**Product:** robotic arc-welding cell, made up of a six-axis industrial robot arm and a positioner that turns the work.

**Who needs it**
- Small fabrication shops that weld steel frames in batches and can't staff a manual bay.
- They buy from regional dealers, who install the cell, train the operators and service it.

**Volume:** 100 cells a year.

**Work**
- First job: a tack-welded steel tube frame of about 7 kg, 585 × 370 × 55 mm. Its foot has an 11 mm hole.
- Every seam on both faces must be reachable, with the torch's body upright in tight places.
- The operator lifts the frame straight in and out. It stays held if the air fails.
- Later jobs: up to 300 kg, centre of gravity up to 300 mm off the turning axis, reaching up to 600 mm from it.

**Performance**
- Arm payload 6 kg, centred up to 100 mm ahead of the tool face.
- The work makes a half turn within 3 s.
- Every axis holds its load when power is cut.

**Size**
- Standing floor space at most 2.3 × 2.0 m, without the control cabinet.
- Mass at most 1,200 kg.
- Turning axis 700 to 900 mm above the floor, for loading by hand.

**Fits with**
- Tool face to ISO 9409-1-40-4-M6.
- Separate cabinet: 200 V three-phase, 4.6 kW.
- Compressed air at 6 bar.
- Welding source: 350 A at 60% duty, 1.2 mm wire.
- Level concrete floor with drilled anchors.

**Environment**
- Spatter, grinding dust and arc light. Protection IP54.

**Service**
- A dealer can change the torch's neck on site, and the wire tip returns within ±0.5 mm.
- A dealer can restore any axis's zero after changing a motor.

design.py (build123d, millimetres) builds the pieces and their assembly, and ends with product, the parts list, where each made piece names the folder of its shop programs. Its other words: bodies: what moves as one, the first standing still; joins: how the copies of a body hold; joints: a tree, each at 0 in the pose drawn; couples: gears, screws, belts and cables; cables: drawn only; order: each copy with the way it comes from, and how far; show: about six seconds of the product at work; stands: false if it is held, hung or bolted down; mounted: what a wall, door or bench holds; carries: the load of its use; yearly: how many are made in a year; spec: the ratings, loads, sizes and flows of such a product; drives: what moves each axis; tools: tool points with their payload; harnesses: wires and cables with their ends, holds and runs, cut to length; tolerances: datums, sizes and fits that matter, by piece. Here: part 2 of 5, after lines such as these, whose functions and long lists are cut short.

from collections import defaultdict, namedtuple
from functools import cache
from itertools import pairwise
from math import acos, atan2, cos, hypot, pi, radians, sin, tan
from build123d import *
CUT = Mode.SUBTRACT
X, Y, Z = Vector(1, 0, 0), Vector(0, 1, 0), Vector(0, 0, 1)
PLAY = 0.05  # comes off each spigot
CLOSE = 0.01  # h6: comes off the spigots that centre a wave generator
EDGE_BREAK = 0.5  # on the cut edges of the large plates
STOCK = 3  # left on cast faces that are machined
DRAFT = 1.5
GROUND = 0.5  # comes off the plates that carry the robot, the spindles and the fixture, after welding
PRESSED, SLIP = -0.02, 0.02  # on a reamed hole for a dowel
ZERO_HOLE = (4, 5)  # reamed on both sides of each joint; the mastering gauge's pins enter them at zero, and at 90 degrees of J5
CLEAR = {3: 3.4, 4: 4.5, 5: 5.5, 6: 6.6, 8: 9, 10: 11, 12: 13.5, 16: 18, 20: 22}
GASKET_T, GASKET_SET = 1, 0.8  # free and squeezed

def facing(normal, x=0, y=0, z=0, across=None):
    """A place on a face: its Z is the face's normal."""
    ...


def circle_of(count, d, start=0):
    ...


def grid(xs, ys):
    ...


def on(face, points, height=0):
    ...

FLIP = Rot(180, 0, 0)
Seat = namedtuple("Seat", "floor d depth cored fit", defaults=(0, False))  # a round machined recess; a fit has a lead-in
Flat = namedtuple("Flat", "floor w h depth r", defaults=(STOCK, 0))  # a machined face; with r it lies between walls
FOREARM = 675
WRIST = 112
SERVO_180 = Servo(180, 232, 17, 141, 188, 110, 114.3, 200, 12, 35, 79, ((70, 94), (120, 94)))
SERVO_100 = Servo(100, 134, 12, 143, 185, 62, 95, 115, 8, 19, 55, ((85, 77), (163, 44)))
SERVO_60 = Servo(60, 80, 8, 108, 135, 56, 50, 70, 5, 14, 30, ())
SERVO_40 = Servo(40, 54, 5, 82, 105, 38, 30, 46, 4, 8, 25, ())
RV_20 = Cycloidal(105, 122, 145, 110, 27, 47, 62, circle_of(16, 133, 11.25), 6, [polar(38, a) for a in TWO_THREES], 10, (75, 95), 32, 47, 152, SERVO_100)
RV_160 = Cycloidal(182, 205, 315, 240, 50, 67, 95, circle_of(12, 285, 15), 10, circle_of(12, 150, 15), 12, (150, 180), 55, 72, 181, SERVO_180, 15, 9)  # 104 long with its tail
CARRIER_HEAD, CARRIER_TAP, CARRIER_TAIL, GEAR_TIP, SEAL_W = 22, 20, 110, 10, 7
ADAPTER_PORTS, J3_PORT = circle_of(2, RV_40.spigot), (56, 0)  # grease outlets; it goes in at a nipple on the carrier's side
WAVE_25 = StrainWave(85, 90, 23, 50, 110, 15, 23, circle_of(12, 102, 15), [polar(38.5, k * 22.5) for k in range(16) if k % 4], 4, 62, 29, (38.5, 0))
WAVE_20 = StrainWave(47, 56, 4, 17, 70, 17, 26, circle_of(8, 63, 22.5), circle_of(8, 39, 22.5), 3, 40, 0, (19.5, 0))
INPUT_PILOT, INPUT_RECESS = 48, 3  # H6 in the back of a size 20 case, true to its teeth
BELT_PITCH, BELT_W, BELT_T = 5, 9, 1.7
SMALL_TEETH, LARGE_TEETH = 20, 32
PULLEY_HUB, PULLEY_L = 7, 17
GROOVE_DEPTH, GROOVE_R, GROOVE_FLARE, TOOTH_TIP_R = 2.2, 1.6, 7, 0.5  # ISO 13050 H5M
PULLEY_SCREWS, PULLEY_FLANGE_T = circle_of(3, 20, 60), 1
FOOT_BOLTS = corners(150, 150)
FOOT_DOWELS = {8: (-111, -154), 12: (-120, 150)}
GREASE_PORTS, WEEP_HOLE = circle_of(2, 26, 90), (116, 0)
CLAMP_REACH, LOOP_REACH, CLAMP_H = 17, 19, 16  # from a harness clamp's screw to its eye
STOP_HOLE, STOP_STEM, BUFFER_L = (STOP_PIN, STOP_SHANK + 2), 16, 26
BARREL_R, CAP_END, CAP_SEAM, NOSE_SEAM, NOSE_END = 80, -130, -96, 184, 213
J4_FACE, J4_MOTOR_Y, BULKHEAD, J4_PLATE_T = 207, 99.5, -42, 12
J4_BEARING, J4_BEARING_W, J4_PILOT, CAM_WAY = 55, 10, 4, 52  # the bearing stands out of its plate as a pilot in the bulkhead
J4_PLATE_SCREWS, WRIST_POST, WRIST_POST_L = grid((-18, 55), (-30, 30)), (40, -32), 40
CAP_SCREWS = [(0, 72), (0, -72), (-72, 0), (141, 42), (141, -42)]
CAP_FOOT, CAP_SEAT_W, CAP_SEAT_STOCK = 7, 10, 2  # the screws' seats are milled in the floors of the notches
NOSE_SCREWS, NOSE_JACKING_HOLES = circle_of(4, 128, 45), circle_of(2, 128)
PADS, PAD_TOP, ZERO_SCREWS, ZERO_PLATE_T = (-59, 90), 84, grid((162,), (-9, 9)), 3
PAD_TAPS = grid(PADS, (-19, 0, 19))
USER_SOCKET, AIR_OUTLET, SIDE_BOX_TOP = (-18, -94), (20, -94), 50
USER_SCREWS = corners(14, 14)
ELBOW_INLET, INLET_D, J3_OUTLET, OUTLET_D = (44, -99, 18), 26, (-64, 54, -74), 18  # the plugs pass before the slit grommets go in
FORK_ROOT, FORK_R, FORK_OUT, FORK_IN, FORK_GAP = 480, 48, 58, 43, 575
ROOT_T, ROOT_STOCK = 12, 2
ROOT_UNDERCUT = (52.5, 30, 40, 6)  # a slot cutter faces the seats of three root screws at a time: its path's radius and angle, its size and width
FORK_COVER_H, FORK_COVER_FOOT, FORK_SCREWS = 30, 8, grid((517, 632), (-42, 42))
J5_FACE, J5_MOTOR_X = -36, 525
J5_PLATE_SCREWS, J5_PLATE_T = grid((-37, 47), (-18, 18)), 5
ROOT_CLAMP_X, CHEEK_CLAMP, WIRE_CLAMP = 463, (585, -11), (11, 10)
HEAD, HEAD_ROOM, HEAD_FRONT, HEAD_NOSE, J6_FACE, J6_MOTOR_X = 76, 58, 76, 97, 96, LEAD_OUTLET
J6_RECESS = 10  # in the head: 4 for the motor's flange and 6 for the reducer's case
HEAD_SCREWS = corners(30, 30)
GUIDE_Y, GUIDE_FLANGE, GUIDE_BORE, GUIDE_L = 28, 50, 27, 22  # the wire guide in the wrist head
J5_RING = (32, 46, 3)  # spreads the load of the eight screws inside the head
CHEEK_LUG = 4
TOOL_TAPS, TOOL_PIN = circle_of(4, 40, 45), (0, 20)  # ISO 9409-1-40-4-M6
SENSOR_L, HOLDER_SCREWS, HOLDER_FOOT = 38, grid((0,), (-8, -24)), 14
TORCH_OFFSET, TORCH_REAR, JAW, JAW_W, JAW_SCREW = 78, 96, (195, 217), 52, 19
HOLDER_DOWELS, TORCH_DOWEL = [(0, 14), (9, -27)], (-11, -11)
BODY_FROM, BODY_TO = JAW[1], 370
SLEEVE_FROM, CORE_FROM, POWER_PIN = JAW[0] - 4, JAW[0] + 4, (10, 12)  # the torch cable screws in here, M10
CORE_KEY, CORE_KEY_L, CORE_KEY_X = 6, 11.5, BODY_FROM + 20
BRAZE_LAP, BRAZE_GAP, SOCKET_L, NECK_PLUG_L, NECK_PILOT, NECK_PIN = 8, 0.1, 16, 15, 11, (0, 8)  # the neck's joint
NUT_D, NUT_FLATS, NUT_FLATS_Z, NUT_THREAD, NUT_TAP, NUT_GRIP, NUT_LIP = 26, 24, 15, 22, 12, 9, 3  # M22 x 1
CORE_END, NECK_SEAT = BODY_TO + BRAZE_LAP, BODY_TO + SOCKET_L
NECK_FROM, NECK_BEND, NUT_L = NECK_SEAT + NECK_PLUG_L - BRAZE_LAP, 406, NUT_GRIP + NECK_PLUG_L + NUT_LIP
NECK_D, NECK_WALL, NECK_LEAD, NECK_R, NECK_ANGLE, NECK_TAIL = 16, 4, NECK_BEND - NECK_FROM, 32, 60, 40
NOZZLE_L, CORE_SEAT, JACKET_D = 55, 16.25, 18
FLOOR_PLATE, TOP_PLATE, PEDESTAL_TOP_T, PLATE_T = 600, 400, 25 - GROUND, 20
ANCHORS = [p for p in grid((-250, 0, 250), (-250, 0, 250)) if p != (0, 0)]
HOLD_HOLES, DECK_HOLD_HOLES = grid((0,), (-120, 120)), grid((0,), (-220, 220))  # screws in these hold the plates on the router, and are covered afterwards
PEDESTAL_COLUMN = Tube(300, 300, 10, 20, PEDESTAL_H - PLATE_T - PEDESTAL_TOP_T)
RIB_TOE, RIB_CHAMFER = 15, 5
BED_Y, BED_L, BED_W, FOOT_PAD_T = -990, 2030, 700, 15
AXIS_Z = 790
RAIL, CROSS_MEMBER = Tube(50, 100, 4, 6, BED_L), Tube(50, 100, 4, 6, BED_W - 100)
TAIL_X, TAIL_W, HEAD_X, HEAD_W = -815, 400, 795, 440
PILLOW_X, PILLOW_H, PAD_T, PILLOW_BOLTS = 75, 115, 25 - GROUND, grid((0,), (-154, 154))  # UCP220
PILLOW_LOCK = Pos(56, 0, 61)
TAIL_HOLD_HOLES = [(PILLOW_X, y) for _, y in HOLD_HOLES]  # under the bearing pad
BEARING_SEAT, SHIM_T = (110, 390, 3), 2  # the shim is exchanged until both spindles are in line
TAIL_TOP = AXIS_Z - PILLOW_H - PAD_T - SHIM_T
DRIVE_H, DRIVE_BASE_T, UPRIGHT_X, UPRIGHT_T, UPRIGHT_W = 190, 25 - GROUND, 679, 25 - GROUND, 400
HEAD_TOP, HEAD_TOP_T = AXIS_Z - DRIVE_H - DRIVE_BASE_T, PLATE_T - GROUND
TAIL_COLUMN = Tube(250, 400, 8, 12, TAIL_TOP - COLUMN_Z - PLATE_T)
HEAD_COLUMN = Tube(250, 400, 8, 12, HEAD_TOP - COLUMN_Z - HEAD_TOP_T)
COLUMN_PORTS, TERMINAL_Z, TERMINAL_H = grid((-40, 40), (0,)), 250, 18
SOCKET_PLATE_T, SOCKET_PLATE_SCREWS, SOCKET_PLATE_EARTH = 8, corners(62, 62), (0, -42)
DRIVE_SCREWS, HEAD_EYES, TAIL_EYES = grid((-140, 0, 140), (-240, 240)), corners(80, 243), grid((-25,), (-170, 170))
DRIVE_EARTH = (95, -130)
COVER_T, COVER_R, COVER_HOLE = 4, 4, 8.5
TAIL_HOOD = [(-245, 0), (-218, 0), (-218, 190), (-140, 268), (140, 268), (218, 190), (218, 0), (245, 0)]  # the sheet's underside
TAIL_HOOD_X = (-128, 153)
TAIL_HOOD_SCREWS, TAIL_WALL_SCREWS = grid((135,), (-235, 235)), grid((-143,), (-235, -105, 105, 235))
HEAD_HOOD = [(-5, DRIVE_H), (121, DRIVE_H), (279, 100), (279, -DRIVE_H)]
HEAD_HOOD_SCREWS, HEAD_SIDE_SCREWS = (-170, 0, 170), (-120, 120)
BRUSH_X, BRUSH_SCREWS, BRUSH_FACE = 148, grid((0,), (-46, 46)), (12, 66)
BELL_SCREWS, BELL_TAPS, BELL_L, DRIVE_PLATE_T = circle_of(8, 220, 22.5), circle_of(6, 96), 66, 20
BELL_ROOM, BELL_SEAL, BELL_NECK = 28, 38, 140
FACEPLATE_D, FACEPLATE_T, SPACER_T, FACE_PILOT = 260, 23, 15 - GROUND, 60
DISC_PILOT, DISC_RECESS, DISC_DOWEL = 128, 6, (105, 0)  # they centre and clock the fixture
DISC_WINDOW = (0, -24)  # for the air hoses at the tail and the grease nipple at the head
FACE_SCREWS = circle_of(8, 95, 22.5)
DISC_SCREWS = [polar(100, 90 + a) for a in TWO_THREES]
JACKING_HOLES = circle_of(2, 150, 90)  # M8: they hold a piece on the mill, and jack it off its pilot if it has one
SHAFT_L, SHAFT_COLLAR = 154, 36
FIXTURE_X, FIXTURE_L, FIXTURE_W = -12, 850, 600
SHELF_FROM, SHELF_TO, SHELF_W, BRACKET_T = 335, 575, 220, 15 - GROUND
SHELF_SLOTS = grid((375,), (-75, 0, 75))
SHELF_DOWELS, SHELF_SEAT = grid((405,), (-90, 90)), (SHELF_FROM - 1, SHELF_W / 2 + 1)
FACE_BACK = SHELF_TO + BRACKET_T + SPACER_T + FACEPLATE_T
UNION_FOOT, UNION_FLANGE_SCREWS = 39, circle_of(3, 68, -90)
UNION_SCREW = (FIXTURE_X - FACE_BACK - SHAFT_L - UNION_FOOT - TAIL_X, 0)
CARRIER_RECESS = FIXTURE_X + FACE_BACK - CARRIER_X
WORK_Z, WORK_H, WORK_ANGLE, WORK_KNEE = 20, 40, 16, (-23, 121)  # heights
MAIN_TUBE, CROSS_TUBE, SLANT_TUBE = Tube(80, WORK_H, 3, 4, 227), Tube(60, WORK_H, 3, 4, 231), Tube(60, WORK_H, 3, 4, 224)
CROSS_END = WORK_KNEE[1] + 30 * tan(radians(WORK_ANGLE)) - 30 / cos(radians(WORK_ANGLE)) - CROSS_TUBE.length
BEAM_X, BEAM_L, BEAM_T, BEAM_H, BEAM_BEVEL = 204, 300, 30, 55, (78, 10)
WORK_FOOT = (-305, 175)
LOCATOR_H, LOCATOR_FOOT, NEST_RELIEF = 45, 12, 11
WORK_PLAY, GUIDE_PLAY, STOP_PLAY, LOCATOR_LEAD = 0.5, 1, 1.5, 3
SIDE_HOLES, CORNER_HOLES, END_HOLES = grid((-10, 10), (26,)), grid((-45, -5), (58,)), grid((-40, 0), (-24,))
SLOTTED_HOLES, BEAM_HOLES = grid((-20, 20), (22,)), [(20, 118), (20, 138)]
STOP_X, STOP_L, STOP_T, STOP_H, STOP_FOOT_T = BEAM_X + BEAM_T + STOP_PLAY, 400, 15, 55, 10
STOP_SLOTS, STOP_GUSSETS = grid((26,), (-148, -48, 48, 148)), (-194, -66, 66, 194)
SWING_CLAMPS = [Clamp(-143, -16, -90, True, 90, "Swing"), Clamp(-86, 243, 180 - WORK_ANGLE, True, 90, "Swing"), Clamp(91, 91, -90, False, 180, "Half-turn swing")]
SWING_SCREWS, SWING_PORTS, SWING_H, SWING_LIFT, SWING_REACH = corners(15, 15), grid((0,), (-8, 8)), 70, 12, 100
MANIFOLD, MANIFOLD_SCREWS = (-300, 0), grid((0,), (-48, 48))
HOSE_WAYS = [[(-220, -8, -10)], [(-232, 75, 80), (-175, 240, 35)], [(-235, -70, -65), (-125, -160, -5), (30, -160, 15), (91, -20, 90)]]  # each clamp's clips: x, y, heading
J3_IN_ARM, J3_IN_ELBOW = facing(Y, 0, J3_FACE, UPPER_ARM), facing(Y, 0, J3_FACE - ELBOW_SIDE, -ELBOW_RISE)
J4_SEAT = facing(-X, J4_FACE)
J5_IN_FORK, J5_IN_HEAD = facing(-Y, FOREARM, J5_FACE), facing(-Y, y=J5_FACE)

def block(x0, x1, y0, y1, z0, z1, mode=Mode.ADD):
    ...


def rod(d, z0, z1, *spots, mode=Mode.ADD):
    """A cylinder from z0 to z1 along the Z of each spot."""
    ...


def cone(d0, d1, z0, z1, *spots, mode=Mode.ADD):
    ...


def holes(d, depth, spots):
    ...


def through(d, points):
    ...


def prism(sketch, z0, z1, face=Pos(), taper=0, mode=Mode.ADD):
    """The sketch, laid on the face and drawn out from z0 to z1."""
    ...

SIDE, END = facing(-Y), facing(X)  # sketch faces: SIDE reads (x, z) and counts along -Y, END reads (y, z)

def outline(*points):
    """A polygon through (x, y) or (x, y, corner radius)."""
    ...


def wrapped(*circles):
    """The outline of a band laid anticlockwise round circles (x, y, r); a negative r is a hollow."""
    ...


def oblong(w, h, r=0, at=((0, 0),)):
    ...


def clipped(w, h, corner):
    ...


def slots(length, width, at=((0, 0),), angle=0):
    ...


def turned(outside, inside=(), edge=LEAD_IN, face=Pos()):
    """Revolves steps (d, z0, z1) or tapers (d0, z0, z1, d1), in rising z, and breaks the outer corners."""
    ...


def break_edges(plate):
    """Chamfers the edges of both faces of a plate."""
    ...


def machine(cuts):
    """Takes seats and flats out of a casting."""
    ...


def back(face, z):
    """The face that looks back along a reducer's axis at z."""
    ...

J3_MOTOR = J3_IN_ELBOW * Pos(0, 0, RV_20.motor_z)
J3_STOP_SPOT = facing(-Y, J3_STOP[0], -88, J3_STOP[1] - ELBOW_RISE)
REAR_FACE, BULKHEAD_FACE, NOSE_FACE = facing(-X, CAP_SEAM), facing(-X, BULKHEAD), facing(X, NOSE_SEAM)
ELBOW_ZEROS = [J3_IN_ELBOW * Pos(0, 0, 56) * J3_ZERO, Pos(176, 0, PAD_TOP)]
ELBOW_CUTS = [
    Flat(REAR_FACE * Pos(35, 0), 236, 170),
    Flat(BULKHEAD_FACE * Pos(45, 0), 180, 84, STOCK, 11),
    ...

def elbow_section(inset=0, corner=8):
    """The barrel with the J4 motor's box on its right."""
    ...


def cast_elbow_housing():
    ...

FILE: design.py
def make_elbow_housing():
    with BuildPart() as housing:
        add(cast_elbow_housing())
        machine(ELBOW_CUTS)
        holes(5, 15, on(REAR_FACE, CAP_SCREWS))
        holes(6, 12, on(BULKHEAD_FACE, J4_PLATE_SCREWS))
        holes(WAVE_25.screw, 17, on(NOSE_FACE, WAVE_25.bolts))
        holes(5, 12, on(NOSE_FACE, NOSE_SCREWS))
        holes(RV_20.screw, 16, on(back(J3_IN_ELBOW, RV_20.back), RV_20.bolts))
        holes(SERVO_100.screw, 19, on(J3_MOTOR, circle_of(4, SERVO_100.circle, 45)))
        holes(8, 26, on(J3_MOTOR, [J3_PORT]))
        holes(8, 17, on(Pos(), PAD_TAPS, PAD_TOP))
        holes(4, 14, on(Pos(), ZERO_SCREWS, PAD_TOP))
        holes(22, 8, on(Pos(), [USER_SOCKET], SIDE_BOX_TOP))
        holes(3, 8, on(Pos(*USER_SOCKET), USER_SCREWS, SIDE_BOX_TOP))
        holes(16, 8, on(Pos(), [AIR_OUTLET], SIDE_BOX_TOP))
        holes(*STOP_HOLE, [J3_STOP_SPOT])
        holes(*ZERO_HOLE, ELBOW_ZEROS)
        holes(INLET_D, 7, [facing(X, *ELBOW_INLET)])
        holes(OUTLET_D, 9, [facing(Y, *J3_OUTLET)])
    return housing.part


CAP_H = CAP_SEAM - CAP_END
CAP_CUTS = [Flat(facing(-Z, 35), 240, 170)]
CAP_NOTCHES = [Pos(x, y) * Rot(0, 0, angle) for (x, y), angle in zip(CAP_SCREWS, (90, -90, 180, 45, -45))]


def cap_seat():
    return slots(2 * CAP_SEAT_W, CAP_SEAT_W, [(CAP_SEAT_W / 2, 0)])


def cap_body(wall=0):
    lean = 12 / CAP_H
    with BuildPart() as body:
        loft([(Pos(0, 0, z) * elbow_section(wall + lean * z, 8 - wall)).face() for z in (-2, CAP_H - wall)], ruled=True)
    return body.part


def cap_room():
    with BuildPart() as room:
        add(cap_body(4))
        cone(18, 20, -2, CAP_H, *on(Pos(), CAP_SCREWS), mode=CUT)
    return room.part


@cache
def cast_rear_cap():
    with BuildPart() as cap:
        add(cap_body())
        add(cap_room(), mode=CUT)
        for notch in CAP_NOTCHES:
            prism(slots(30, 12, [(9, 0)]), CAP_H, CAP_FOOT + CAP_SEAT_STOCK, notch, DRAFT, CUT)
    return cap.part


def make_rear_cap():
    with BuildPart() as cap:
        add(cast_rear_cap())
        machine(CAP_CUTS)
        for notch in CAP_NOTCHES:
            prism(cap_seat(), CAP_FOOT, CAP_H, notch, mode=CUT)
        through(CLEAR[5], CAP_SCREWS)
    return cap.part


def make_gasket(rim, opening, screw, points):
    with BuildPart() as gasket:
        prism(rim, 0, GASKET_T)
        with BuildPart(mode=CUT):
            prism(opening, 0, GASKET_T)
            through(2 * screw + 8, points)
        through(CLEAR[screw], points)
    return gasket.part


def make_nose_ring():
    length = NOSE_END - NOSE_SEAM
    with BuildPart() as ring:
        turned([(155, 0, 6), (155, 6, length, 145)], [(WAVE_25.flange, 0, 13), (105, 13, 13 + SEAL_W), (96, 13 + SEAL_W, length)])
        through(CLEAR[5], NOSE_SCREWS)
        holes(9.5, 7, on(Pos(), NOSE_SCREWS, length))
        through(5, NOSE_JACKING_HOLES)
    return ring.part


def make_zero_plate():
    with BuildPart() as plate:
        prism(oblong(50, 32, 4, [(179, 0)]), 0, ZERO_PLATE_T)
        through(CLEAR[4], ZERO_SCREWS)
        prism(slots(28, 5, [(186, 0)]), 0, ZERO_PLATE_T, mode=CUT)  # for sighting the forearm's rib, and for the gauge's pin
    return plate.part


J4_CLAMP_SPOT = facing(-X, -43, 0, J4_PLATE_T / 2, Z)
J4_PLATE_SEAT = J4_BEARING_W - J4_PILOT
J4_PLATE_CUTS = [Seat(facing(-Z, z=J4_PLATE_SEAT), J4_BEARING, J4_PLATE_SEAT, 0, True), Seat(facing(-Z, z=J4_PLATE_T), 50, J4_PLATE_T - J4_PLATE_SEAT)]
J4_MOTOR_SLOTS = [(J4_MOTOR_Y + x, y) for x, y in circle_of(4, SERVO_60.circle, 45)]


def make_j4_motor_plate():
    with BuildPart() as plate:
        prism(oblong(176, 80, 10, [(45, 0)]), 0, J4_PLATE_T)
        machine(J4_PLATE_CUTS)
        prism(slots(54, 51, [(J4_MOTOR_Y, 0)]), 0, J4_PLATE_T, mode=CUT)  # the motor slides to tension the belt
        prism(slots(8.5, CLEAR[5], J4_MOTOR_SLOTS), 0, J4_PLATE_T, mode=CUT)
        through(CLEAR[6], J4_PLATE_SCREWS)
        through(4, [WRIST_POST])
        holes(4, 11, [J4_CLAMP_SPOT])
    return plate.part


J4_PULLEY_X, J4_SHAFT_END, J4_SOCKET = -56, 154, 14
SHAFT_FLAT = (J4_PULLEY_X - 8.3, J4_PULLEY_X)


def make_j4_shaft():
    seat, shoulder = 35.01, BULKHEAD + J4_PILOT  # k5; the bearing is pressed on at the bench
    with BuildPart() as shaft:
        turned([(35 - PLAY, J4_PULLEY_X - PULLEY_L, shoulder - 13), (35 - PLAY, shoulder - 13, shoulder - 11, seat), (seat, shoulder - 11, shoulder), (39, shoulder, 124), (48, 124, J4_SHAFT_END)],
               [(30, J4_PULLEY_X - PULLEY_L, J4_SHAFT_END - J4_SOCKET), (38, J4_SHAFT_END - J4_SOCKET, J4_SHAFT_END)])
        block(17, 20, -10, 10, *SHAFT_FLAT, CUT)  # the pulley's flat
        holes(5, 7, [facing(X, 24, 0, J4_SHAFT_END - J4_SOCKET / 2)])
    return shaft.part


GUIDE_TUBE = (25, 2, -82, 230)  # diameter, wall, from, to


def make_guide_tube():  # keeps the wrist's wires off the fast J4 shaft
    d, wall, start, end = GUIDE_TUBE
    with BuildPart() as tube:
        rod(d, start, end)
        through(d - 2 * wall, [(0, 0)])
    return tube.part


def pulley_radius(teeth):
    return teeth * BELT_PITCH / (2 * pi) - 0.57


def pulley_blank(teeth, bore):
    d = 2 * pulley_radius(teeth)
    with BuildPart() as blank:
        turned([(round(d + 3), 0, PULLEY_HUB), (d, PULLEY_HUB, PULLEY_L)], [(bore, 0, PULLEY_L)], 0.3)
    return blank.part


def pulley_teeth(teeth):
    r = pulley_radius(teeth)
    floor = r - GROOVE_DEPTH + GROOVE_R
    groove = wrapped((floor, 0, GROOVE_R), (floor + GROOVE_DEPTH, 0, GROOVE_R + GROOVE_DEPTH * sin(radians(GROOVE_FLARE))))
    with BuildSketch(mode=Mode.PRIVATE) as section:
        Circle(r)
        with PolarLocations(0, teeth):
            add(groove, mode=CUT)
        fillet([v for v in section.vertices() if hypot(v.X, v.Y) > r - 0.01], TOOTH_TIP_R)
    return section.sketch


def make_pulley(teeth, bore):
    r = pulley_radius(teeth)
    with BuildPart() as pulley:
        add(pulley_blank(teeth, bore))
        with BuildPart(mode=CUT):
            rod(2 * r + 6, PULLEY_HUB, PULLEY_L)
            prism(pulley_teeth(teeth), PULLEY_HUB, PULLEY_L, mode=CUT)
        rod(4, 0, r + 3, facing(X, z=PULLEY_HUB / 2), mode=CUT)
        if teeth == SMALL_TEETH:
            holes(3, 8, on(Pos(), PULLEY_SCREWS, PULLEY_L))
    return pulley.part


def make_pulley_flange():  # keeps the belt on a motor's pulley
    with BuildPart() as flange:
        rod(35, 0, PULLEY_FLANGE_T)
        through(9, [(0, 0)])
        through(CLEAR[3], PULLEY_SCREWS)
    return flange.part


# ======== Robot: forearm and wrist

TRUNNION_SEAT = facing(Y, FOREARM, -J5_FACE)
ROOT_SEATS = on(back(J4_SEAT, -ROOT_T), WAVE_25.taps)
J5_PLATE = facing(-Y, J5_MOTOR_X, -FORK_OUT)
ROOT_CLAMP_SPOT = facing(Y, ROOT_CLAMP_X, -WIRE_CLAMP[1], -WIRE_CLAMP[0], -X)
CHEEK_CLAMP_SPOT = facing(Y, CHEEK_CLAMP[0], FORK_OUT, CHEEK_CLAMP[1], -X)
FORK_FACES = [facing(Y, y=FORK_OUT), facing(-Y, y=-FORK_OUT)]
FORK_MIDDLE = (FORK_ROOT + FOREARM) / 2
CHEEK_LUGS = [facing(X, FOREARM + FORK_R + CHEEK_LUG, side * (FORK_OUT - 6)) for side in (1, -1)]
FOREARM_ZEROS = [Pos(J4_FACE + 24, 0, 47), CHEEK_LUGS[0]]
FOREARM_CUTS = [
    *[Flat(face * Pos(FORK_MIDDLE, 0), 296, 100) for face in FORK_FACES],
    *[Seat(seat * Pos(0, 0, WAVE_20.front), WAVE_20.flange + 1, 5, 50) for seat in (TRUNNION_SEAT, J5_IN_FORK)],
    *[Seat(seat * Pos(0, 0, 6), WAVE_20.pilot, 11, 50, True) for seat in (TRUNNION_SEAT, J5_IN_FORK)],
    Seat(J4_SEAT * Pos(0, 0, 2), 98, STOCK),
    Seat(J4_SEAT, WAVE_25.output, 2, 0, True),
    Seat(J4_SEAT * Pos(0, 0, -23), 25.1, 23, 0, True),
]


def fork_outline(r):
    return slots(FOREARM - FORK_ROOT + 2 * r, 2 * r, [(FORK_MIDDLE, 0)])


@cache
def forearm_room():
    with BuildPart() as room:
        prism(wrapped((FORK_ROOT, 0, 41), (FORK_GAP - 13, -35, 6), (FORK_GAP - 13, 35, 6)), -50, 50, SIDE)
        rod(14, -60, 60, *on(SIDE, FORK_SCREWS), mode=CUT)
        turned([(22, 198, 234), (56, 234, 460)], edge=4, face=END)
        cone(16, 12, -41, 0, ROOT_CLAMP_SPOT, mode=CUT)
        prism(oblong(56, 48, 6, [(-3, 0)]), -10, STOCK, J5_PLATE)
        prism(oblong(100, 62, 12, [(508, 0)]), -10, STOCK, FORK_FACES[0])
    return room.part


@cache
def cast_forearm():
    seat = J4_FACE + ROOT_T
    with BuildPart() as scallop:  # room for one root screw, running out into the cone
        loft([(facing(X, x) * slots(24, 11, [(r + 6.5, 0)])).face() for x, r in ((seat + ROOT_STOCK, 38.5), (seat + 27, 38.5), (seat + 62, 45))], ruled=True)
    with BuildPart() as forearm:
        prism(fork_outline(FORK_R), -FORK_OUT - STOCK, FORK_OUT + STOCK, SIDE)
        prism(oblong(200, 2 * FORK_IN, 6, [(FORK_GAP + 100, 0)]), -60, 60, mode=CUT)
        fillet([e for e in forearm.edges(Select.NEW) if e.geom_type == GeomType.CIRCLE or abs(e.center().Z) > FORK_R - 1], 4)
        for lug in CHEEK_LUGS:
            prism(oblong(9, 14, 2), -CHEEK_LUG - 3, 0, lug)
        rod(WAVE_20.pilot - 2 * STOCK, -70, 70, facing(Y, FOREARM), mode=CUT)
        turned([(92, J4_FACE - 2 - STOCK, seat + ROOT_STOCK), (84, seat + ROOT_STOCK, 353, 70), (70, 353, 460)], edge=0, face=END * Rot(0, 0, 90))
        for angle in (0, 90):
            rib = outline((-47, -5, 3), (0, -8), (47, -5, 3), (47, 5, 3), (0, 8), (-47, 5, 3))
            prism(rib, seat - 4, FORK_ROOT, END * Rot(0, 0, angle))
        for y, z in WAVE_25.taps:
            add(scallop.part.rotate(Axis.X, atan2(z, y) * 180 / pi), mode=CUT)
        add(forearm_room(), mode=CUT)
    return forearm.part


def make_forearm():
    r, angle, cutter, width = ROOT_UNDERCUT
    with BuildSketch() as seats:
        with PolarLocations(0, 4, 45):
            SlotArc(Edge.make_circle(r, start_angle=-angle / 2, end_angle=angle / 2), cutter)
    with BuildPart() as forearm:
        add(cast_forearm())
        machine(FOREARM_CUTS)
        holes(CLEAR[4], ROOT_T, on(J4_SEAT, WAVE_25.taps))
        prism(seats.sketch, 0, width, back(J4_SEAT, -ROOT_T), mode=CUT)
        holes(4 + SLIP, 10, on(J4_SEAT, [WAVE_25.dowel]))
        for face, seat in zip(FORK_FACES, (TRUNNION_SEAT, J5_IN_FORK)):
            holes(4, 12, on(face, FORK_SCREWS))
            holes(WAVE_20.screw, 10, on(seat, WAVE_20.bolts, WAVE_20.front))
        holes(4, 12, on(J5_PLATE, J5_PLATE_SCREWS))
        holes(4, 12, [ROOT_CLAMP_SPOT, CHEEK_CLAMP_SPOT])
        holes(*ZERO_HOLE, FOREARM_ZEROS)
    return forearm.part


FORK_COVER_CUTS = [Flat(facing(-Z, FORK_MIDDLE), 296, 100)]


def fork_cover_room():
    with BuildPart() as room:
        prism(fork_outline(FORK_R - 4.5), -2, FORK_COVER_H - 3.5, taper=2)
        fillet(room.edges().group_by(Axis.Z)[-1], 2)
        cone(16, 18, -2, FORK_COVER_H, *on(Pos(), FORK_SCREWS), mode=CUT)
    return room.part


@cache
def cast_fork_cover():
    with BuildPart() as cover:
        prism(fork_outline(FORK_R - 0.5), -2, FORK_COVER_H, taper=2)
        fillet(cover.edges().group_by(Axis.Z)[-1], 5)
        add(fork_cover_room(), mode=CUT)
        notches = slots(22, 10, [(x, y * 48 / 42) for x, y in FORK_SCREWS], 90)
        prism(notches, FORK_COVER_H, FORK_COVER_FOOT, taper=2, mode=CUT)
    return cover.part


def make_fork_cover():
    with BuildPart() as cover:
        add(cast_fork_cover())
        machine(FORK_COVER_CUTS)
        through(CLEAR[4], FORK_SCREWS)
    return cover.part


def make_j5_motor_plate():
    with BuildPart() as plate:
        prism(oblong(104, 52, 5, [(5, 0)]), 0, J5_PLATE_T)
        through(SERVO_40.pilot + 0.3, [(0, 0)])
        through(SERVO_40.screw, circle_of(4, SERVO_40.circle, 45))
        prism(slots(8, 5, J5_PLATE_SCREWS), 0, J5_PLATE_T, mode=CUT)  # the plate slides to tension the belt
    return plate.part


def make_trunnion():
    seat = 39.98  # g6: it slides out of its bearing
    with BuildPart() as trunnion:
        turned([(seat, -5, 2), (43, 2, 7), (WAVE_20.pilot - PLAY, 7, WAVE_20.front), (WAVE_20.flange, WAVE_20.front, 22)], [(32, -5, 12), (32, 12, 22, 48)])
        through(CLEAR[3], WAVE_20.bolts)
    return trunnion.part


HEAD_FACE, GUIDE_SEAT, RING_SEAT = facing(X, HEAD_FRONT), facing(Y, y=GUIDE_Y), facing(Y, y=-HEAD_ROOM / 2)
HEAD_ZEROS = [Pos(-7, 18, HEAD / 2), facing(-Z, J6_MOTOR_X, 0, -HEAD / 2)]
HEAD_CUTS = [
    *[Flat(facing(way, y=way.Y * HEAD / 2), 172, 82) for way in (Y, -Y)],
    Seat(facing(Y, y=HEAD / 2 - 7), 51.98, 7, 40, True),
    Seat(GUIDE_SEAT, GUIDE_FLANGE, HEAD / 2 - 7 - GUIDE_Y, 40),
    Seat(facing(Y, y=GUIDE_Y - 4), J5_RING[1] + 1, 4, 40),
    Seat(RING_SEAT, J5_RING[1] + 1, STOCK),
    Seat(J5_IN_HEAD, WAVE_20.output, 2, 0, True),
    Flat(HEAD_FACE, 84, 84),
    Seat(HEAD_FACE * Pos(0, 0, -J6_RECESS), WAVE_20.flange, J6_RECESS, 50, True),
    Seat(HEAD_FACE * Pos(0, 0, -J6_RECESS - 17), 57, 17, 50),
]


@cache
def head_room():
    with BuildPart() as room:
        prism(oblong(HEAD_ROOM, HEAD - 14, 6), -66, HEAD_FRONT - J6_RECESS - 15, END)
        rod(51, -J6_RECESS - 17, STOCK, HEAD_FACE)
        block(-30, 30, GUIDE_Y - 2, HEAD / 2, -HEAD / 2, HEAD / 2, CUT)
        block(-30, 30, 2 - HEAD_ROOM / 2, -HEAD / 2, -HEAD / 2, HEAD / 2, CUT)
        rod(18, -10, 0, HEAD_ZEROS[0], mode=CUT)
        rod(43, 20, HEAD / 2 + 2, facing(Y))
    return room.part


@cache
def cast_wrist_head():
    with BuildPart() as head:
        with BuildSketch(Plane.XZ):
            with BuildLine():
                Polyline((-70, HEAD / 2), (HEAD_FRONT + STOCK, HEAD / 2), (HEAD_FRONT + STOCK, -HEAD / 2), (-70, -HEAD / 2))
                ThreePointArc((-70, -HEAD / 2), (-80, 0), (-70, HEAD / 2))
            make_face()
            fillet(vertices().group_by(Axis.X)[0], 8)
        extrude(amount=HEAD / 2 + 2, both=True)
        fillet([e for f in head.faces().filter_by(Axis.Y) for e in f.edges() if e.center().X < HEAD_FRONT], 6)
        add(head_room(), mode=CUT)
    return head.part

def make_wrist_head():
    with BuildPart() as head:
        add(cast_wrist_head())
        machine(HEAD_CUTS)
        holes(CLEAR[3], 8, on(J5_IN_HEAD, WAVE_20.taps))
        holes(4 + SLIP, 8, on(J5_IN_HEAD, [WAVE_20.dowel]))
        holes(3, 11, on(HEAD_FACE, WAVE_20.bolts, -J6_RECESS))
        holes(4, 12, on(HEAD_FACE, HEAD_SCREWS))
        holes(*ZERO_HOLE, HEAD_ZEROS)
    return head.part


def make_j5_washer_ring():
    with BuildPart() as ring:
        add(make_ring(*J5_RING))
        through(CLEAR[3], WAVE_20.taps)
    return ring.part


def make_wire_guide():  # turns with the head inside the trunnion; its grommet keeps J5's twist off the J6 motor's plug
    with BuildPart() as guide:
        turned([(GUIDE_FLANGE - 2 * PLAY, 0, 2.2), (31, 2.2, GUIDE_L)], [(GUIDE_BORE, 0, GUIDE_L)])
    return guide.part


WRIST_NOSE_L = HEAD_NOSE - HEAD_FRONT
WRIST_NOSE_CUTS = [Seat(facing(-Z, z=7), WAVE_20.flange + 0.5, 7), Seat(facing(-Z, z=WRIST_NOSE_L), WAVE_20.pilot + 0.5, WRIST_NOSE_L - 7)]


def make_wrist_nose():
    with BuildPart() as nose:
        prism(oblong(HEAD, HEAD, 6), 0, WRIST_NOSE_L)
        machine(WRIST_NOSE_CUTS)
        through(CLEAR[4], HEAD_SCREWS)
        holes(7.5, 9, on(Pos(), HEAD_SCREWS, WRIST_NOSE_L))
    return nose.part


def make_j6_motor_flange():  # centres the motor in the reducer's case, and stands clear of the head
    with BuildPart() as flange:
        turned([(56, 0, 8), (WAVE_20.flange - 0.4, 8, 12), (INPUT_PILOT - CLOSE, 12, 12 + INPUT_RECESS)], [(SERVO_40.pilot, 0, 12 + INPUT_RECESS)])
        through(CLEAR[3], WAVE_20.bolts)
        holes(SERVO_40.screw, 9.5, on(FLIP, circle_of(4, SERVO_40.circle, 45)))
    return flange.part


FLANGE_ZERO = facing(-Y, 0, -25, WRIST - J6_FACE - 3.5)


def make_tool_flange():  # ISO 9409-1-40-4-M6
    length = WRIST - J6_FACE
    with BuildPart() as flange:
        turned([(54, -2, length - 7), (50, length - 7, length)], [(WAVE_20.output, -2, 0), (16, 0, length - 6), (25, length - 6, length)])
        through(6, [*TOOL_TAPS, TOOL_PIN])
        through(CLEAR[3], WAVE_20.taps)
        holes(6.5, 5, on(Pos(), WAVE_20.taps, length))  # DIN 974-1
        holes(*ZERO_HOLE, [FLANGE_ZERO])
    return flange.part


# ======== Torch

TORCH_AXIS = facing(X, z=TORCH_OFFSET)
JAW_SCREWS = grid((sum(JAW) / 2,), (-JAW_SCREW, JAW_SCREW))
HOLDER_X, HOLDER_W, JAW_FOOT = WRIST + SENSOR_L, 28, 60
HOLDER = [(HOLDER_X, -32), (HOLDER_X + HOLDER_FOOT, -32), (HOLDER_X + HOLDER_FOOT, 4, 10), (JAW[1], 52), (JAW[1], TORCH_OFFSET - 0.5), (JAW[0], TORCH_OFFSET - 0.5), (JAW[0], 56, 10), (HOLDER_X, 22)]
HOLDER_PINS = [back(spot, HOLDER_X) for spot in on(END, HOLDER_DOWELS)] + on(TORCH_AXIS, [TORCH_DOWEL], JAW[1])
NECK_END = Pos(NECK_LEAD, 0, -NECK_R) * Rot(0, NECK_ANGLE, 0) * facing(X, NECK_TAIL, 0, NECK_R)


def make_torch_holder():
    with BuildPart() as holder:
        prism(outline(*HOLDER), -JAW_W / 2, JAW_W / 2, SIDE)
        for side in (1, -1):
            block(HOLDER_X, JAW[1], side * HOLDER_W / 2, side * JAW_W, -40, JAW_FOOT, CUT)
        rod(22, *JAW, TORCH_AXIS, mode=CUT)
        holes(5, 14, on(Pos(), JAW_SCREWS, TORCH_OFFSET - 0.5))
        holes(CLEAR[6], HOLDER_FOOT, on(END, HOLDER_SCREWS, HOLDER_X + HOLDER_FOOT))
        holes(4 + PRESSED, 9, HOLDER_PINS)
    return holder.part


def make_torch_clamp():
    half, width = JAW_W / 2, JAW[1] - JAW[0]
    with BuildPart() as cap:
        prism(outline((-half, 0.5), (half, 0.5), (half, 11, 2), (12, 11, 9), (7, 17), (-7, 17), (-12, 11, 9), (-half, 11, 2)), 0, width)
        through(22, [(0, 0)])
        holes(CLEAR[5], 11, [facing(Y, x, 11, width / 2) for x in (-JAW_SCREW, JAW_SCREW)])
    return cap.part


def make_torch_sleeve():  # insulates the core from the holder
    with BuildPart() as sleeve:
        turned([(22, SLEEVE_FROM, JAW[1])], [(CORE_SEAT, SLEEVE_FROM, JAW[1])], 0)
    return sleeve.part


TORCH_BODY = [(0, -16), (BODY_TO - BODY_FROM - 40, -16), (BODY_TO - BODY_FROM, -11), (BODY_TO - BODY_FROM, 16), (0, 16)]
HOUSING_PIN = facing(-X, 0, TORCH_DOWEL[1], -TORCH_DOWEL[0])


def make_torch_housing():
    with BuildPart() as housing:
        prism(outline(*TORCH_BODY), -16, 16)
        chamfer(housing.edges().filter_by(Axis.Z, reverse=True), 1.5)
        rod(CORE_SEAT, 0, BODY_TO - BODY_FROM, END, mode=CUT)
        holes(4 + SLIP, 10, [HOUSING_PIN])
        holes(CORE_KEY + 0.1, 16, [facing(-Y, CORE_KEY_X - BODY_FROM, -16)])
    return housing.part


def make_torch_core():  # carries current, gas and the liner
    with BuildPart() as core:
        rod(NECK_D, CORE_FROM, CORE_END)
        through(NECK_D - 2 * NECK_WALL, [(0, 0, BODY_FROM)])
        holes(POWER_PIN[0], POWER_PIN[1] + 3, [facing(-Z, z=CORE_FROM)])
        holes(CORE_KEY + 0.1, NECK_D / 2, [facing(-Y, 0, -NECK_D / 2, CORE_KEY_X)])
    return core.part


def make_core_key():  # an insulating pin through the walls of housing and core
    with BuildPart() as key:
        rod(CORE_KEY, 0, CORE_KEY_L)
    return key.part


def make_neck_socket():
    with BuildPart() as socket:
        turned([(NUT_THREAD, 0, SOCKET_L)], [(NECK_D + BRAZE_GAP, 0, BRAZE_LAP), (NECK_PILOT, BRAZE_LAP, SOCKET_L)], 0.4)
        holes(3 + PRESSED, 5.5, [Pos(*NECK_PIN, SOCKET_L)])
    return socket.part


def make_neck_plug():  # its pilot squeezes the gas O-ring by 20 %, its face carries the current, and the socket's pin aims it
    pilot = NECK_SEAT - CORE_END - 1.2
    with BuildPart() as plug:
        turned([(NECK_PILOT - SLIP, -pilot, 0), (20.6, 0, NECK_PLUG_L)],
               [(NECK_D - 2 * NECK_WALL, -pilot, NECK_PLUG_L - BRAZE_LAP), (NECK_D + BRAZE_GAP, NECK_PLUG_L - BRAZE_LAP, NECK_PLUG_L)], 0.3)
        holes(3 + SLIP, 4.5, [facing(-Z, *NECK_PIN)])
    return plug.part


def neck_nut_blank():
    with BuildPart() as blank:
        turned([(NUT_D, 0, NUT_L)], [(NUT_THREAD - 1, 0, NUT_L - NUT_LIP), (JACKET_D + 0.2, NUT_L - NUT_LIP, NUT_L)], 0.2)
    return blank.part


def make_neck_nut():  # a union nut: its lip draws the plug onto the socket
    with BuildPart() as nut:
        add(neck_nut_blank())
        rod(NUT_THREAD, 0, NUT_TAP, mode=CUT)
        for side in (1, -1):
            block(-NUT_D, NUT_D, side * NUT_FLATS / 2, side * NUT_D, NUT_FLATS_Z, NUT_L, CUT)
    return nut.part


def swan_neck(outside, bore, start=0, short=0):
    with BuildPart() as neck:
        with BuildLine():
            lead = Line((start, 0, 0), (NECK_LEAD, 0, 0))
            bend = TangentArc(lead @ 1, (NECK_END * Pos(0, 0, -NECK_TAIL)).position, tangent=X)
            Line(bend @ 1, (NECK_END * Pos(0, 0, -short)).position)
        with BuildSketch(Plane.YZ.offset(start)):
            Circle(outside / 2)
            Circle(bore / 2, mode=CUT)
        sweep()
    return neck.part


def make_torch_neck():
    return swan_neck(NECK_D, NECK_D - 2 * NECK_WALL)


# ======== Pedestal, bed and stands

def box_tube(tube):
    prism(oblong(tube.w, tube.h, tube.r), 0, tube.length)
    prism(oblong(tube.w - 2 * tube.wall, tube.h - 2 * tube.wall, tube.r - tube.wall), 0, tube.length, mode=CUT)


def make_tube(tube):
    with BuildPart() as length:
        box_tube(tube)
    return length.part


def rib_outline(rib):
    return outline((0, 0), (rib.foot, 0), (rib.foot, RIB_TOE), (RIB_TOE, rib.height), (0, rib.height))


def make_rib(rib):
    with BuildPart() as plate:
        prism(rib_outline(rib), 0, rib.thickness)
        chamfer(plate.edges().filter_by(lambda e: 0.01 < abs(e.tangent_at().X) < 0.99), RIB_CHAMFER)
    return plate.part


def make_floor_plate():
    with BuildPart() as plate:
        prism(clipped(FLOOR_PLATE, FLOOR_PLATE, 40), 0, PLATE_T)
        through(26, ANCHORS)
        through(40, [(0, 0)])  # vents the column
        break_edges(plate)
        through(CLEAR[6], HOLD_HOLES)
    return plate.part


def hand_hole(wall, d, thickness):
    return Seat(wall * Pos(0, 0, -thickness - 1), d, thickness + 1)


PEDESTAL_HAND_HOLE = hand_hole(facing(Y, 0, PEDESTAL_COLUMN.h / 2, 200), 130, PEDESTAL_COLUMN.wall)  # for greasing J1
SOCKET_WALL = facing(X, HEAD_COLUMN.w / 2, 0, TERMINAL_Z)
HEAD_HAND_HOLE = hand_hole(SOCKET_WALL, 130, HEAD_COLUMN.wall)


def make_pedestal_column():
    with BuildPart() as column:
        box_tube(PEDESTAL_COLUMN)
        machine([PEDESTAL_HAND_HOLE])
    return column.part


def make_pedestal_top():
    with BuildPart() as plate:
        prism(clipped(TOP_PLATE, TOP_PLATE, 20), 0, PEDESTAL_TOP_T)
        through(130, [(0, 0)])  # under J1's grease ports
        through(22, [WEEP_HOLE])  # the base drains through this
        break_edges(plate)
        through(CLEAR[6], HOLD_HOLES)
        through(16, FOOT_BOLTS)
        for d, place in FOOT_DOWELS.items():
            through(d + PRESSED, [place])
    return plate.part


def make_bed_foot():
    with BuildPart() as foot:
        prism(oblong(100, 120, 3), 0, FOOT_PAD_T)
        through(22, [(0, 30)])
    return foot.part


def make_cross_member():
    with BuildPart() as member:
        box_tube(CROSS_MEMBER)
        holes(6.6, CROSS_MEMBER.wall, [facing(-Y, 0, -CROSS_MEMBER.h / 2, CROSS_MEMBER.length / 2)])  # vent
    return member.part


def make_deck(width, taps):
    with BuildPart() as deck:
        prism(oblong(width, BED_W, 2), 0, PLATE_T)
        prism(oblong(200, 340, 30), 0, PLATE_T, mode=CUT)
        break_edges(deck)
        through(CLEAR[6], DECK_HOLD_HOLES)
        through(16, taps)
    return deck.part


def make_stand_base(width, places, angle):
    with BuildPart() as plate:
        prism(clipped(width, BED_W, 10), 0, PLATE_T)
        prism(slots(38, CLEAR[16], places, angle), 0, PLATE_T, mode=CUT)
        break_edges(plate)
        through(CLEAR[6], HOLD_HOLES)
    return plate.part


def make_tail_column():
    with BuildPart() as column:
        box_tube(TAIL_COLUMN)
        holes(16, TAIL_COLUMN.wall, on(facing(X, TAIL_COLUMN.w / 2, 0, TERMINAL_Z), COLUMN_PORTS))
        holes(10, TAIL_COLUMN.wall, [facing(-X, -TAIL_COLUMN.w / 2, 0, TERMINAL_Z)])
    return column.part


def make_head_column():
    with BuildPart() as column:
        box_tube(HEAD_COLUMN)
        machine([HEAD_HAND_HOLE])
        holes(6, HEAD_COLUMN.wall, on(SOCKET_WALL, SOCKET_PLATE_SCREWS))
        holes(CLEAR[5], HEAD_COLUMN.wall, on(SOCKET_WALL, SOCKET_PLATE_SCREWS[1:3], HEAD_COLUMN.wall - HEAD_COLUMN.w))  # they hold it on the mill
    return column.part


def make_socket_plate():  # wired on the bench
    with BuildPart() as plate:
        prism(oblong(150, 150, 10), 0, SOCKET_PLATE_T)
        through(25, COLUMN_PORTS)
        through(6, [SOCKET_PLATE_EARTH])
        through(CLEAR[6], SOCKET_PLATE_SCREWS)
    return plate.part


def make_tail_top():
    with BuildPart() as plate:
        prism(clipped(310, 500, 5), 0, PLATE_T)
        prism(oblong(90, 140, 10, [(-70, 0)]), 0, PLATE_T, mode=CUT)
        prism(slots(40, 18, [(BRUSH_X + 13, 0)]), 0, PLATE_T, mode=CUT)  # for the brush's lead
        break_edges(plate)
        holes(20, PLATE_T, on(Pos(PILLOW_X, 0), PILLOW_BOLTS, PLATE_T))
        holes(6, PLATE_T, on(Pos(BRUSH_X, 0), BRUSH_SCREWS, PLATE_T))
        through(CLEAR[6], TAIL_HOLD_HOLES)
        through(8, TAIL_EYES)
        through(6, [*TAIL_HOOD_SCREWS, *TAIL_WALL_SCREWS, UNION_SCREW])
    return plate.part


def make_bearing_pad(thickness):
    with BuildPart() as pad:
        prism(oblong(*BEARING_SEAT), 0, thickness)
        through(CLEAR[20], PILLOW_BOLTS)
    return pad.part


DRIVE_WINDOW = (130, 160, 15, [(48, 0)])  # under the motor


def make_head_top():
    with BuildPart() as plate:
        prism(clipped(330, 530, 5), 0, HEAD_TOP_T)
        prism(oblong(*DRIVE_WINDOW), 0, HEAD_TOP_T, mode=CUT)
        break_edges(plate)
        through(16, DRIVE_SCREWS)
        chamfer([mouth for mouth in plate.edges().group_by(Axis.Z)[0] if mouth.is_closed], EDGE_BREAK)  # these holes lie open underneath
        through(CLEAR[6], HOLD_HOLES)
    return plate.part


def make_drive_base():
    with BuildPart() as plate:
        prism(clipped(330, 530, 5), 0, DRIVE_BASE_T)
        prism(oblong(*DRIVE_WINDOW), 0, DRIVE_BASE_T, mode=CUT)
        break_edges(plate)
        through(CLEAR[16], DRIVE_SCREWS)
        holes(26, 12, on(Pos(), DRIVE_SCREWS, DRIVE_BASE_T))
        through(8, HEAD_EYES)
        holes(6, 16, [Pos(*DRIVE_EARTH, DRIVE_BASE_T)])
    return plate.part


UPRIGHT_CUTS = [Seat(facing(-Z, z=UPRIGHT_T), RV_160.spigot, UPRIGHT_T, RV_160.spigot - 4, True)]
UPRIGHT_ZERO = facing(-Z, -172)
UPRIGHT_TAPS = [facing(Y, x, DRIVE_H, UPRIGHT_T / 2) for x in HEAD_HOOD_SCREWS] + [facing(X * s, s * UPRIGHT_W / 2, y, UPRIGHT_T / 2) for s, y in grid((-1, 1), HEAD_SIDE_SCREWS)]


def make_drive_upright():
    with BuildPart() as plate:
        prism(oblong(UPRIGHT_W, 2 * DRIVE_H), 0, UPRIGHT_T)
        machine(UPRIGHT_CUTS)
        through(RV_160.screw, RV_160.bolts)
        holes(6, 16, UPRIGHT_TAPS)
        holes(*ZERO_HOLE, [UPRIGHT_ZERO])
    return plate.part


def make_drive_gusset():
    with BuildPart() as plate:
        prism(outline((0, 0), (246, 0), (246, 30), (30, 280), (0, 280)), 0, PLATE_T)
    return plate.part


def folded(points, outward=1):
    """The section of a cover sheet that lies on the left of the line through the points, or on its right."""
    points = [Vector(p) for p in points]
    ways = [(b - a).normalized() for a, b in zip(points, points[1:])]
    near, far = [], []
    for p, a, b in zip(points, ways[:1] + ways, ways + ways[-1:]):
        q, turn = p + Z.cross(a + b) * (outward * COVER_T / (1 + a.dot(b))), a.cross(b).Z * outward
        near.append((p.X, p.Y, COVER_R + COVER_T * (turn > 0)) if turn else (p.X, p.Y))
        far.append((q.X, q.Y, COVER_R + COVER_T * (turn < 0)) if turn else (q.X, q.Y))
    return outline(*near, *far[::-1])


def make_tail_cover():
    with BuildPart() as cover:
        prism(folded(TAIL_HOOD), *TAIL_HOOD_X)
        holes(COVER_HOLE, COVER_T, [facing(Y, y, COVER_T, x) for x, y in TAIL_HOOD_SCREWS])
    return cover.part


TAIL_GABLE = [TAIL_HOOD[1], *[(*p, COVER_R) for p in TAIL_HOOD[2:-2]], TAIL_HOOD[-2]]
TAIL_WALL_FLANGE = 26


def make_tail_end_wall():
    bend = COVER_R + COVER_T
    with BuildPart() as wall:
        prism(outline(*TAIL_GABLE), 0, COVER_T)
        block(-250, 250, 0, bend + 1, 0, COVER_T, CUT)
        prism(folded([(0, -TAIL_WALL_FLANGE), (0, COVER_T), (bend + 1, COVER_T)], -1), TAIL_HOOD[1][0], TAIL_HOOD[-2][0], END)
        block(TAIL_HOOD[0][0], TAIL_HOOD[-1][0], 0, COVER_T, -TAIL_WALL_FLANGE, -bend)
        holes(COVER_HOLE, COVER_T, [facing(Y, y, COVER_T, x - TAIL_HOOD_X[0]) for x, y in TAIL_WALL_SCREWS])
    return wall.part


def make_tail_front_wall():
    with BuildPart() as wall:
        prism(outline(*TAIL_GABLE), 0, COVER_T)
        prism(slots(2 * (AXIS_Z - TAIL_TOP) + 132, 132, angle=90), 0, COVER_T, mode=CUT)
    return wall.part


def head_cover_openings():
    with BuildSketch(mode=Mode.PRIVATE) as openings:
        Circle(SERVO_180.cap / 2 + 4)
        add(slots(90, 8, grid((-150, -130, -110, 60, 80), (-120, 120)), 90))  # vents
    return openings.sketch


def make_head_cover():
    with BuildPart() as cover:
        prism(folded(HEAD_HOOD), -UPRIGHT_W / 2 - COVER_T, UPRIGHT_W / 2 + COVER_T)
        holes(COVER_HOLE, COVER_T, [facing(Y, UPRIGHT_T / 2, DRIVE_H + COVER_T, z) for z in HEAD_HOOD_SCREWS])
        prism(head_cover_openings(), 0, COVER_T, facing(X, HEAD_HOOD[-1][0]), mode=CUT)
    return cover.part


def make_head_side_wall():
    with BuildPart() as wall:
        prism(outline((HEAD_HOOD[0][0], -DRIVE_H), HEAD_HOOD[0], *[(*p, COVER_R) for p in HEAD_HOOD[1:-1]], HEAD_HOOD[-1]), 0, COVER_T)
        through(COVER_HOLE, grid((UPRIGHT_T / 2,), HEAD_SIDE_SCREWS))
    return wall.part


# ======== Positioner spindles

BELL_OUTLET = facing(Y, 0, BELL_NECK / 2, BELL_ROOM - 7)  # grease goes in at the head faceplate, through the gears, and out here


def make_motor_bell():
    with BuildPart() as bell:
        turned([(252, -2, 13), (BELL_NECK, 13, BELL_L), (80 - PLAY, BELL_L, BELL_L + 3)],
               [(RV_160.spigot, -2, 0), (CARRIER_TAIL + 6, 0, BELL_ROOM), (RV_160.seal, BELL_ROOM, BELL_SEAL), (64, BELL_SEAL, BELL_L + 3)])
        through(CLEAR[8], BELL_SCREWS)
        holes(8, 22, on(Pos(), BELL_TAPS, BELL_L))
        holes(8, 14, [BELL_OUTLET])
    return bell.part


DRIVE_PLATE_CUTS = [Seat(Pos(0, 0, DRIVE_PLATE_T - 5), SERVO_180.pilot, 5, 76, True), Seat(Pos(), 80, DRIVE_PLATE_T - 5, 76, True)]


def make_drive_motor_plate():
    with BuildPart() as plate:
        prism(oblong(SERVO_180.frame, SERVO_180.frame, 12), 0, DRIVE_PLATE_T)
        machine(DRIVE_PLATE_CUTS)
        through(SERVO_180.screw, circle_of(4, SERVO_180.circle, 45))
        through(CLEAR[8], BELL_TAPS)
        through(8, JACKING_HOLES)
        holes(13.5, 8, on(Pos(), BELL_TAPS, DRIVE_PLATE_T - 5))
    return plate.part


def make_stub_shaft():
    with BuildPart() as shaft:
        turned([(100 - PLAY, -SHAFT_L, -SHAFT_COLLAR), (122, -SHAFT_COLLAR, -6), (122, -6, -2, 128), (128, -2, 0), (FACE_PILOT - PLAY, 0, 6)], [(45, -SHAFT_L, -70), (44, -70, 6)], 1)
        holes(12, 24, on(Pos(), FACE_SCREWS))
        holes(5, 14, on(back(Pos(), -SHAFT_L), UNION_FLANGE_SCREWS))
        lock = TAIL_X + PILLOW_X + PILLOW_LOCK.position.X - FIXTURE_X + FACE_BACK
        holes(13, 30, [facing(Y, 0, 50, lock)])  # the bearing's set screw stands free in this, so the fixture can grow as it warms
    return shaft.part


PILOT_END = FACEPLATE_T + SPACER_T + DISC_RECESS - 1
FACEPLATE = [(FACEPLATE_D, 0, FACEPLATE_T), (DISC_PILOT - PLAY, FACEPLATE_T, PILOT_END)]
FACEPLATE_ZERO = facing(X, FACEPLATE_D / 2, 0, FACEPLATE_T / 2)


def make_head_faceplate():  # its solid middle shuts the reducer's grease chamber
    with BuildPart() as plate:
        turned(FACEPLATE, [(RV_160.carrier, 0, CARRIER_RECESS), (0, CARRIER_RECESS, PILOT_END)], 1)
        through(CLEAR[RV_160.tap], RV_160.taps)
        holes(20, 12.5, on(Pos(), RV_160.taps, FACEPLATE_T))
        through(12, DISC_SCREWS)
        through(8, [*JACKING_HOLES, DISC_WINDOW])
        through(10 + PRESSED, [DISC_DOWEL])
        holes(*ZERO_HOLE, [FACEPLATE_ZERO])
    return plate.part


def make_faceplate():
    with BuildPart() as plate:
        turned(FACEPLATE, [(FACE_PILOT, 0, FACEPLATE_T - 13), (116, FACEPLATE_T - 13, PILOT_END)], 1)
        through(CLEAR[12], FACE_SCREWS)
        through(12, DISC_SCREWS)
        through(10 + PRESSED, [DISC_DOWEL])
    return plate.part


def make_spacer_disc():
    with BuildPart() as disc:
        rod(FACEPLATE_D, 0, SPACER_T)
        through(DISC_PILOT + 1, [(0, 0)])
        through(CLEAR[12], [*DISC_SCREWS, DISC_DOWEL])
    return disc.part


# ======== Fixture

DISC_CUTS = [Seat(facing(-Z, z=DISC_RECESS), DISC_PILOT, DISC_RECESS, 0, True)]


def bracket_disc_outline():
    with BuildSketch(mode=Mode.PRIVATE) as disc:
        Circle(120)
        with Locations(DISC_WINDOW):
            Circle(14, mode=CUT)
    return disc.sketch


def make_bracket_disc():
    with BuildPart() as disc:
        prism(bracket_disc_outline(), 0, BRACKET_T)
        break_edges(disc)
        through(CLEAR[12], DISC_SCREWS)
        holes(20, 8, on(Pos(), DISC_SCREWS, BRACKET_T))
        through(8, JACKING_HOLES)
        machine(DISC_CUTS)
        rod(10 + SLIP, 0, 10, Pos(*DISC_DOWEL), mode=CUT)
    return disc.part


def make_bracket_shelf():
    with BuildPart() as shelf:
        block(SHELF_FROM, SHELF_TO, -SHELF_W / 2, SHELF_W / 2, 0, PLATE_T)
        prism(slots(24, 14.5, SHELF_SLOTS), 0, PLATE_T, mode=CUT)
        holes(10 + SLIP, 14, on(FLIP, SHELF_DOWELS))
    return shelf.part


def make_gusset(foot, height):
    with BuildPart() as gusset:
        prism(outline((0, 0), (foot, 0), (foot, 8), (10, height), (0, height)), 0, 10)
    return gusset.part


WORK_SLANT = Pos(*WORK_KNEE) * Rot(0, 0, -WORK_ANGLE)
SIDE_LOCATORS = [Pos(x, 0) * Rot(0, 0, a) * Pos(0, MAIN_TUBE.w / 2 + WORK_PLAY) for x, a in grid((31, 149), (0, 180))]
SLOTTED_LOCATORS = [WORK_SLANT * Pos(-162, SLANT_TUBE.w / 2 + GUIDE_PLAY), WORK_SLANT * Pos(-154, -SLANT_TUBE.w / 2 - GUIDE_PLAY) * Rot(0, 0, 180)]
CORNER_LOCATOR = Pos(GUIDE_PLAY, GUIDE_PLAY) * WORK_SLANT
END_LOCATOR, BEAM_LOCATOR = Pos(WORK_KNEE[0] + GUIDE_PLAY, CROSS_END - GUIDE_PLAY), Pos(BEAM_X + BEAM_T - 40, 0)
SWING_SPOTS = [Pos(clamp.x, clamp.y) * Rot(0, 0, clamp.angle) for clamp in SWING_CLAMPS]
HOSE_CLIPS = [back(Pos(x, y) * Rot(0, 0, heading), -PLATE_T) * Pos(0, -CLAMP_REACH) for clips in HOSE_WAYS for x, y, heading in clips]
LOCATOR_SCREWS = [s for spot in SIDE_LOCATORS for s in on(spot, SIDE_HOLES)] + on(CORNER_LOCATOR, CORNER_HOLES) + on(END_LOCATOR, END_HOLES)
SLOTTED_SCREWS = [s for spot in SLOTTED_LOCATORS for s in on(spot, SLOTTED_HOLES)]
STOP_SCREWS = on(Pos(STOP_X + STOP_T, 0), STOP_SLOTS)
SHELF_SCREWS = on(Pos(), SHELF_SLOTS) + on(Rot(0, 0, 180), SHELF_SLOTS)
SHELF_PINS = on(Pos(), SHELF_DOWELS) + on(Rot(0, 0, 180), SHELF_DOWELS)
UNDER_SCREWS = on(BEAM_LOCATOR, [(x, side * y) for side in (1, -1) for x, y in BEAM_HOLES]) + [Pos(*WORK_FOOT)]


def make_fixture_plate():
    with BuildPart() as plate:
        prism(clipped(FIXTURE_L, FIXTURE_W, 20), -PLATE_T, 0)
        # windows through which the lower seams are welded
        prism(outline((-70, -100, 5), (10, -100, 5), (10, 109, 5), (-100, 140, 5), (-112, 93, 5), (-70, 81, 5)), -PLATE_T, 0, mode=CUT)
        prism(oblong(54, 198, 5, [(197, 0)]), -PLATE_T, 0, mode=CUT)
        break_edges(plate)
        for side in (1, -1):
            block(side * SHELF_SEAT[0], side * FIXTURE_L, -SHELF_SEAT[1], SHELF_SEAT[1], -GROUND, 0, CUT)
        holes(12, PLATE_T, SHELF_SCREWS)
        holes(8, PLATE_T, SLOTTED_SCREWS + STOP_SCREWS)
        holes(6, PLATE_T, LOCATOR_SCREWS)
        holes(6, 15, on(facing(-Z, *MANIFOLD, -PLATE_T), MANIFOLD_SCREWS) + HOSE_CLIPS)
        holes(10 + PRESSED, PLATE_T, SHELF_PINS)
        for spot in SWING_SPOTS:
            holes(5, PLATE_T, on(spot, SWING_SCREWS))
            holes(11, PLATE_T, on(spot, SWING_PORTS))
        chamfer([mouth for mouth in plate.edges().group_by(Axis.Z)[0] if mouth.is_closed], EDGE_BREAK)  # these holes lie open underneath
        holes(CLEAR[6], PLATE_T, UNDER_SCREWS)
    return plate.part


def lead_in(start, end, top):
    """Chamfers the top of a wall that stands to the right of the line."""
    run = Vector(end) - Vector(start)
    wall = facing(run.normalized(), *start, top, Z.cross(run).normalized())
    prism(outline((0, 0), (-LOCATOR_LEAD, 0), (0, -LOCATOR_LEAD)), 0, run.length, wall, mode=CUT)


SIDE_WALL, SLOTTED_WALL = [(20, 0), (-20, 0)], [(40, 0), (-40, 0)]


def make_side_locator():
    with BuildPart() as locator:
        block(-20, 20, -12, 38, 0, LOCATOR_H)
        block(-20, 20, -12, 0, WORK_Z, LOCATOR_H, CUT)
        block(-20, 20, 13, 38, LOCATOR_FOOT, LOCATOR_H, CUT)
        lead_in(*SIDE_WALL, LOCATOR_H)
        through(CLEAR[6], SIDE_HOLES)
    return locator.part


SLOTTED_H, SLOTTED_SEAT = 32, 20


def make_slotted_locator():
    with BuildPart() as locator:
        block(-40, 40, -12, 40, 0, SLOTTED_H)
        block(-40, 40, -12, 0, WORK_Z, SLOTTED_H, CUT)
        lead_in(*SLOTTED_WALL, SLOTTED_H)
        prism(slots(15, CLEAR[8], SLOTTED_HOLES, 90), 0, SLOTTED_H, mode=CUT)
        prism(slots(23, 17, SLOTTED_HOLES, 90), SLOTTED_SEAT, SLOTTED_H, mode=CUT)
    return locator.part


def nest(corner, lean=0):
    """The room for a corner of the work, with a relief for its edge."""
    x, y = corner
    with BuildSketch(mode=Mode.PRIVATE) as room:
        Polygon((x - 90, y), (x - 90, y - 50), (x + 50 * tan(radians(lean)), y - 50), (x, y), align=None)
        with Locations(corner):
            Circle(NEST_RELIEF / 2)
    return room.sketch


CORNER_NEST = (-SLANT_TUBE.w / 2 * tan(radians(WORK_ANGLE)), SLANT_TUBE.w / 2)
CORNER_WALLS = [(CORNER_NEST[0] + 42 * tan(radians(WORK_ANGLE)), CORNER_NEST[1] - 42), CORNER_NEST, (-75, CORNER_NEST[1])]
END_WALLS = [(-70, 0), (0, 0), (0, 38)]


def make_corner_locator():
    with BuildPart() as locator:
        block(-65, 15, 2, 72, 0, LOCATOR_H)
        block(-65, 15, 44, 72, LOCATOR_FOOT, LOCATOR_H, CUT)
        prism(nest(CORNER_NEST, WORK_ANGLE), WORK_Z, LOCATOR_H, mode=CUT)
        for wall in pairwise(CORNER_WALLS):
            lead_in(*wall, LOCATOR_H)
        through(CLEAR[6], CORNER_HOLES)
    return locator.part
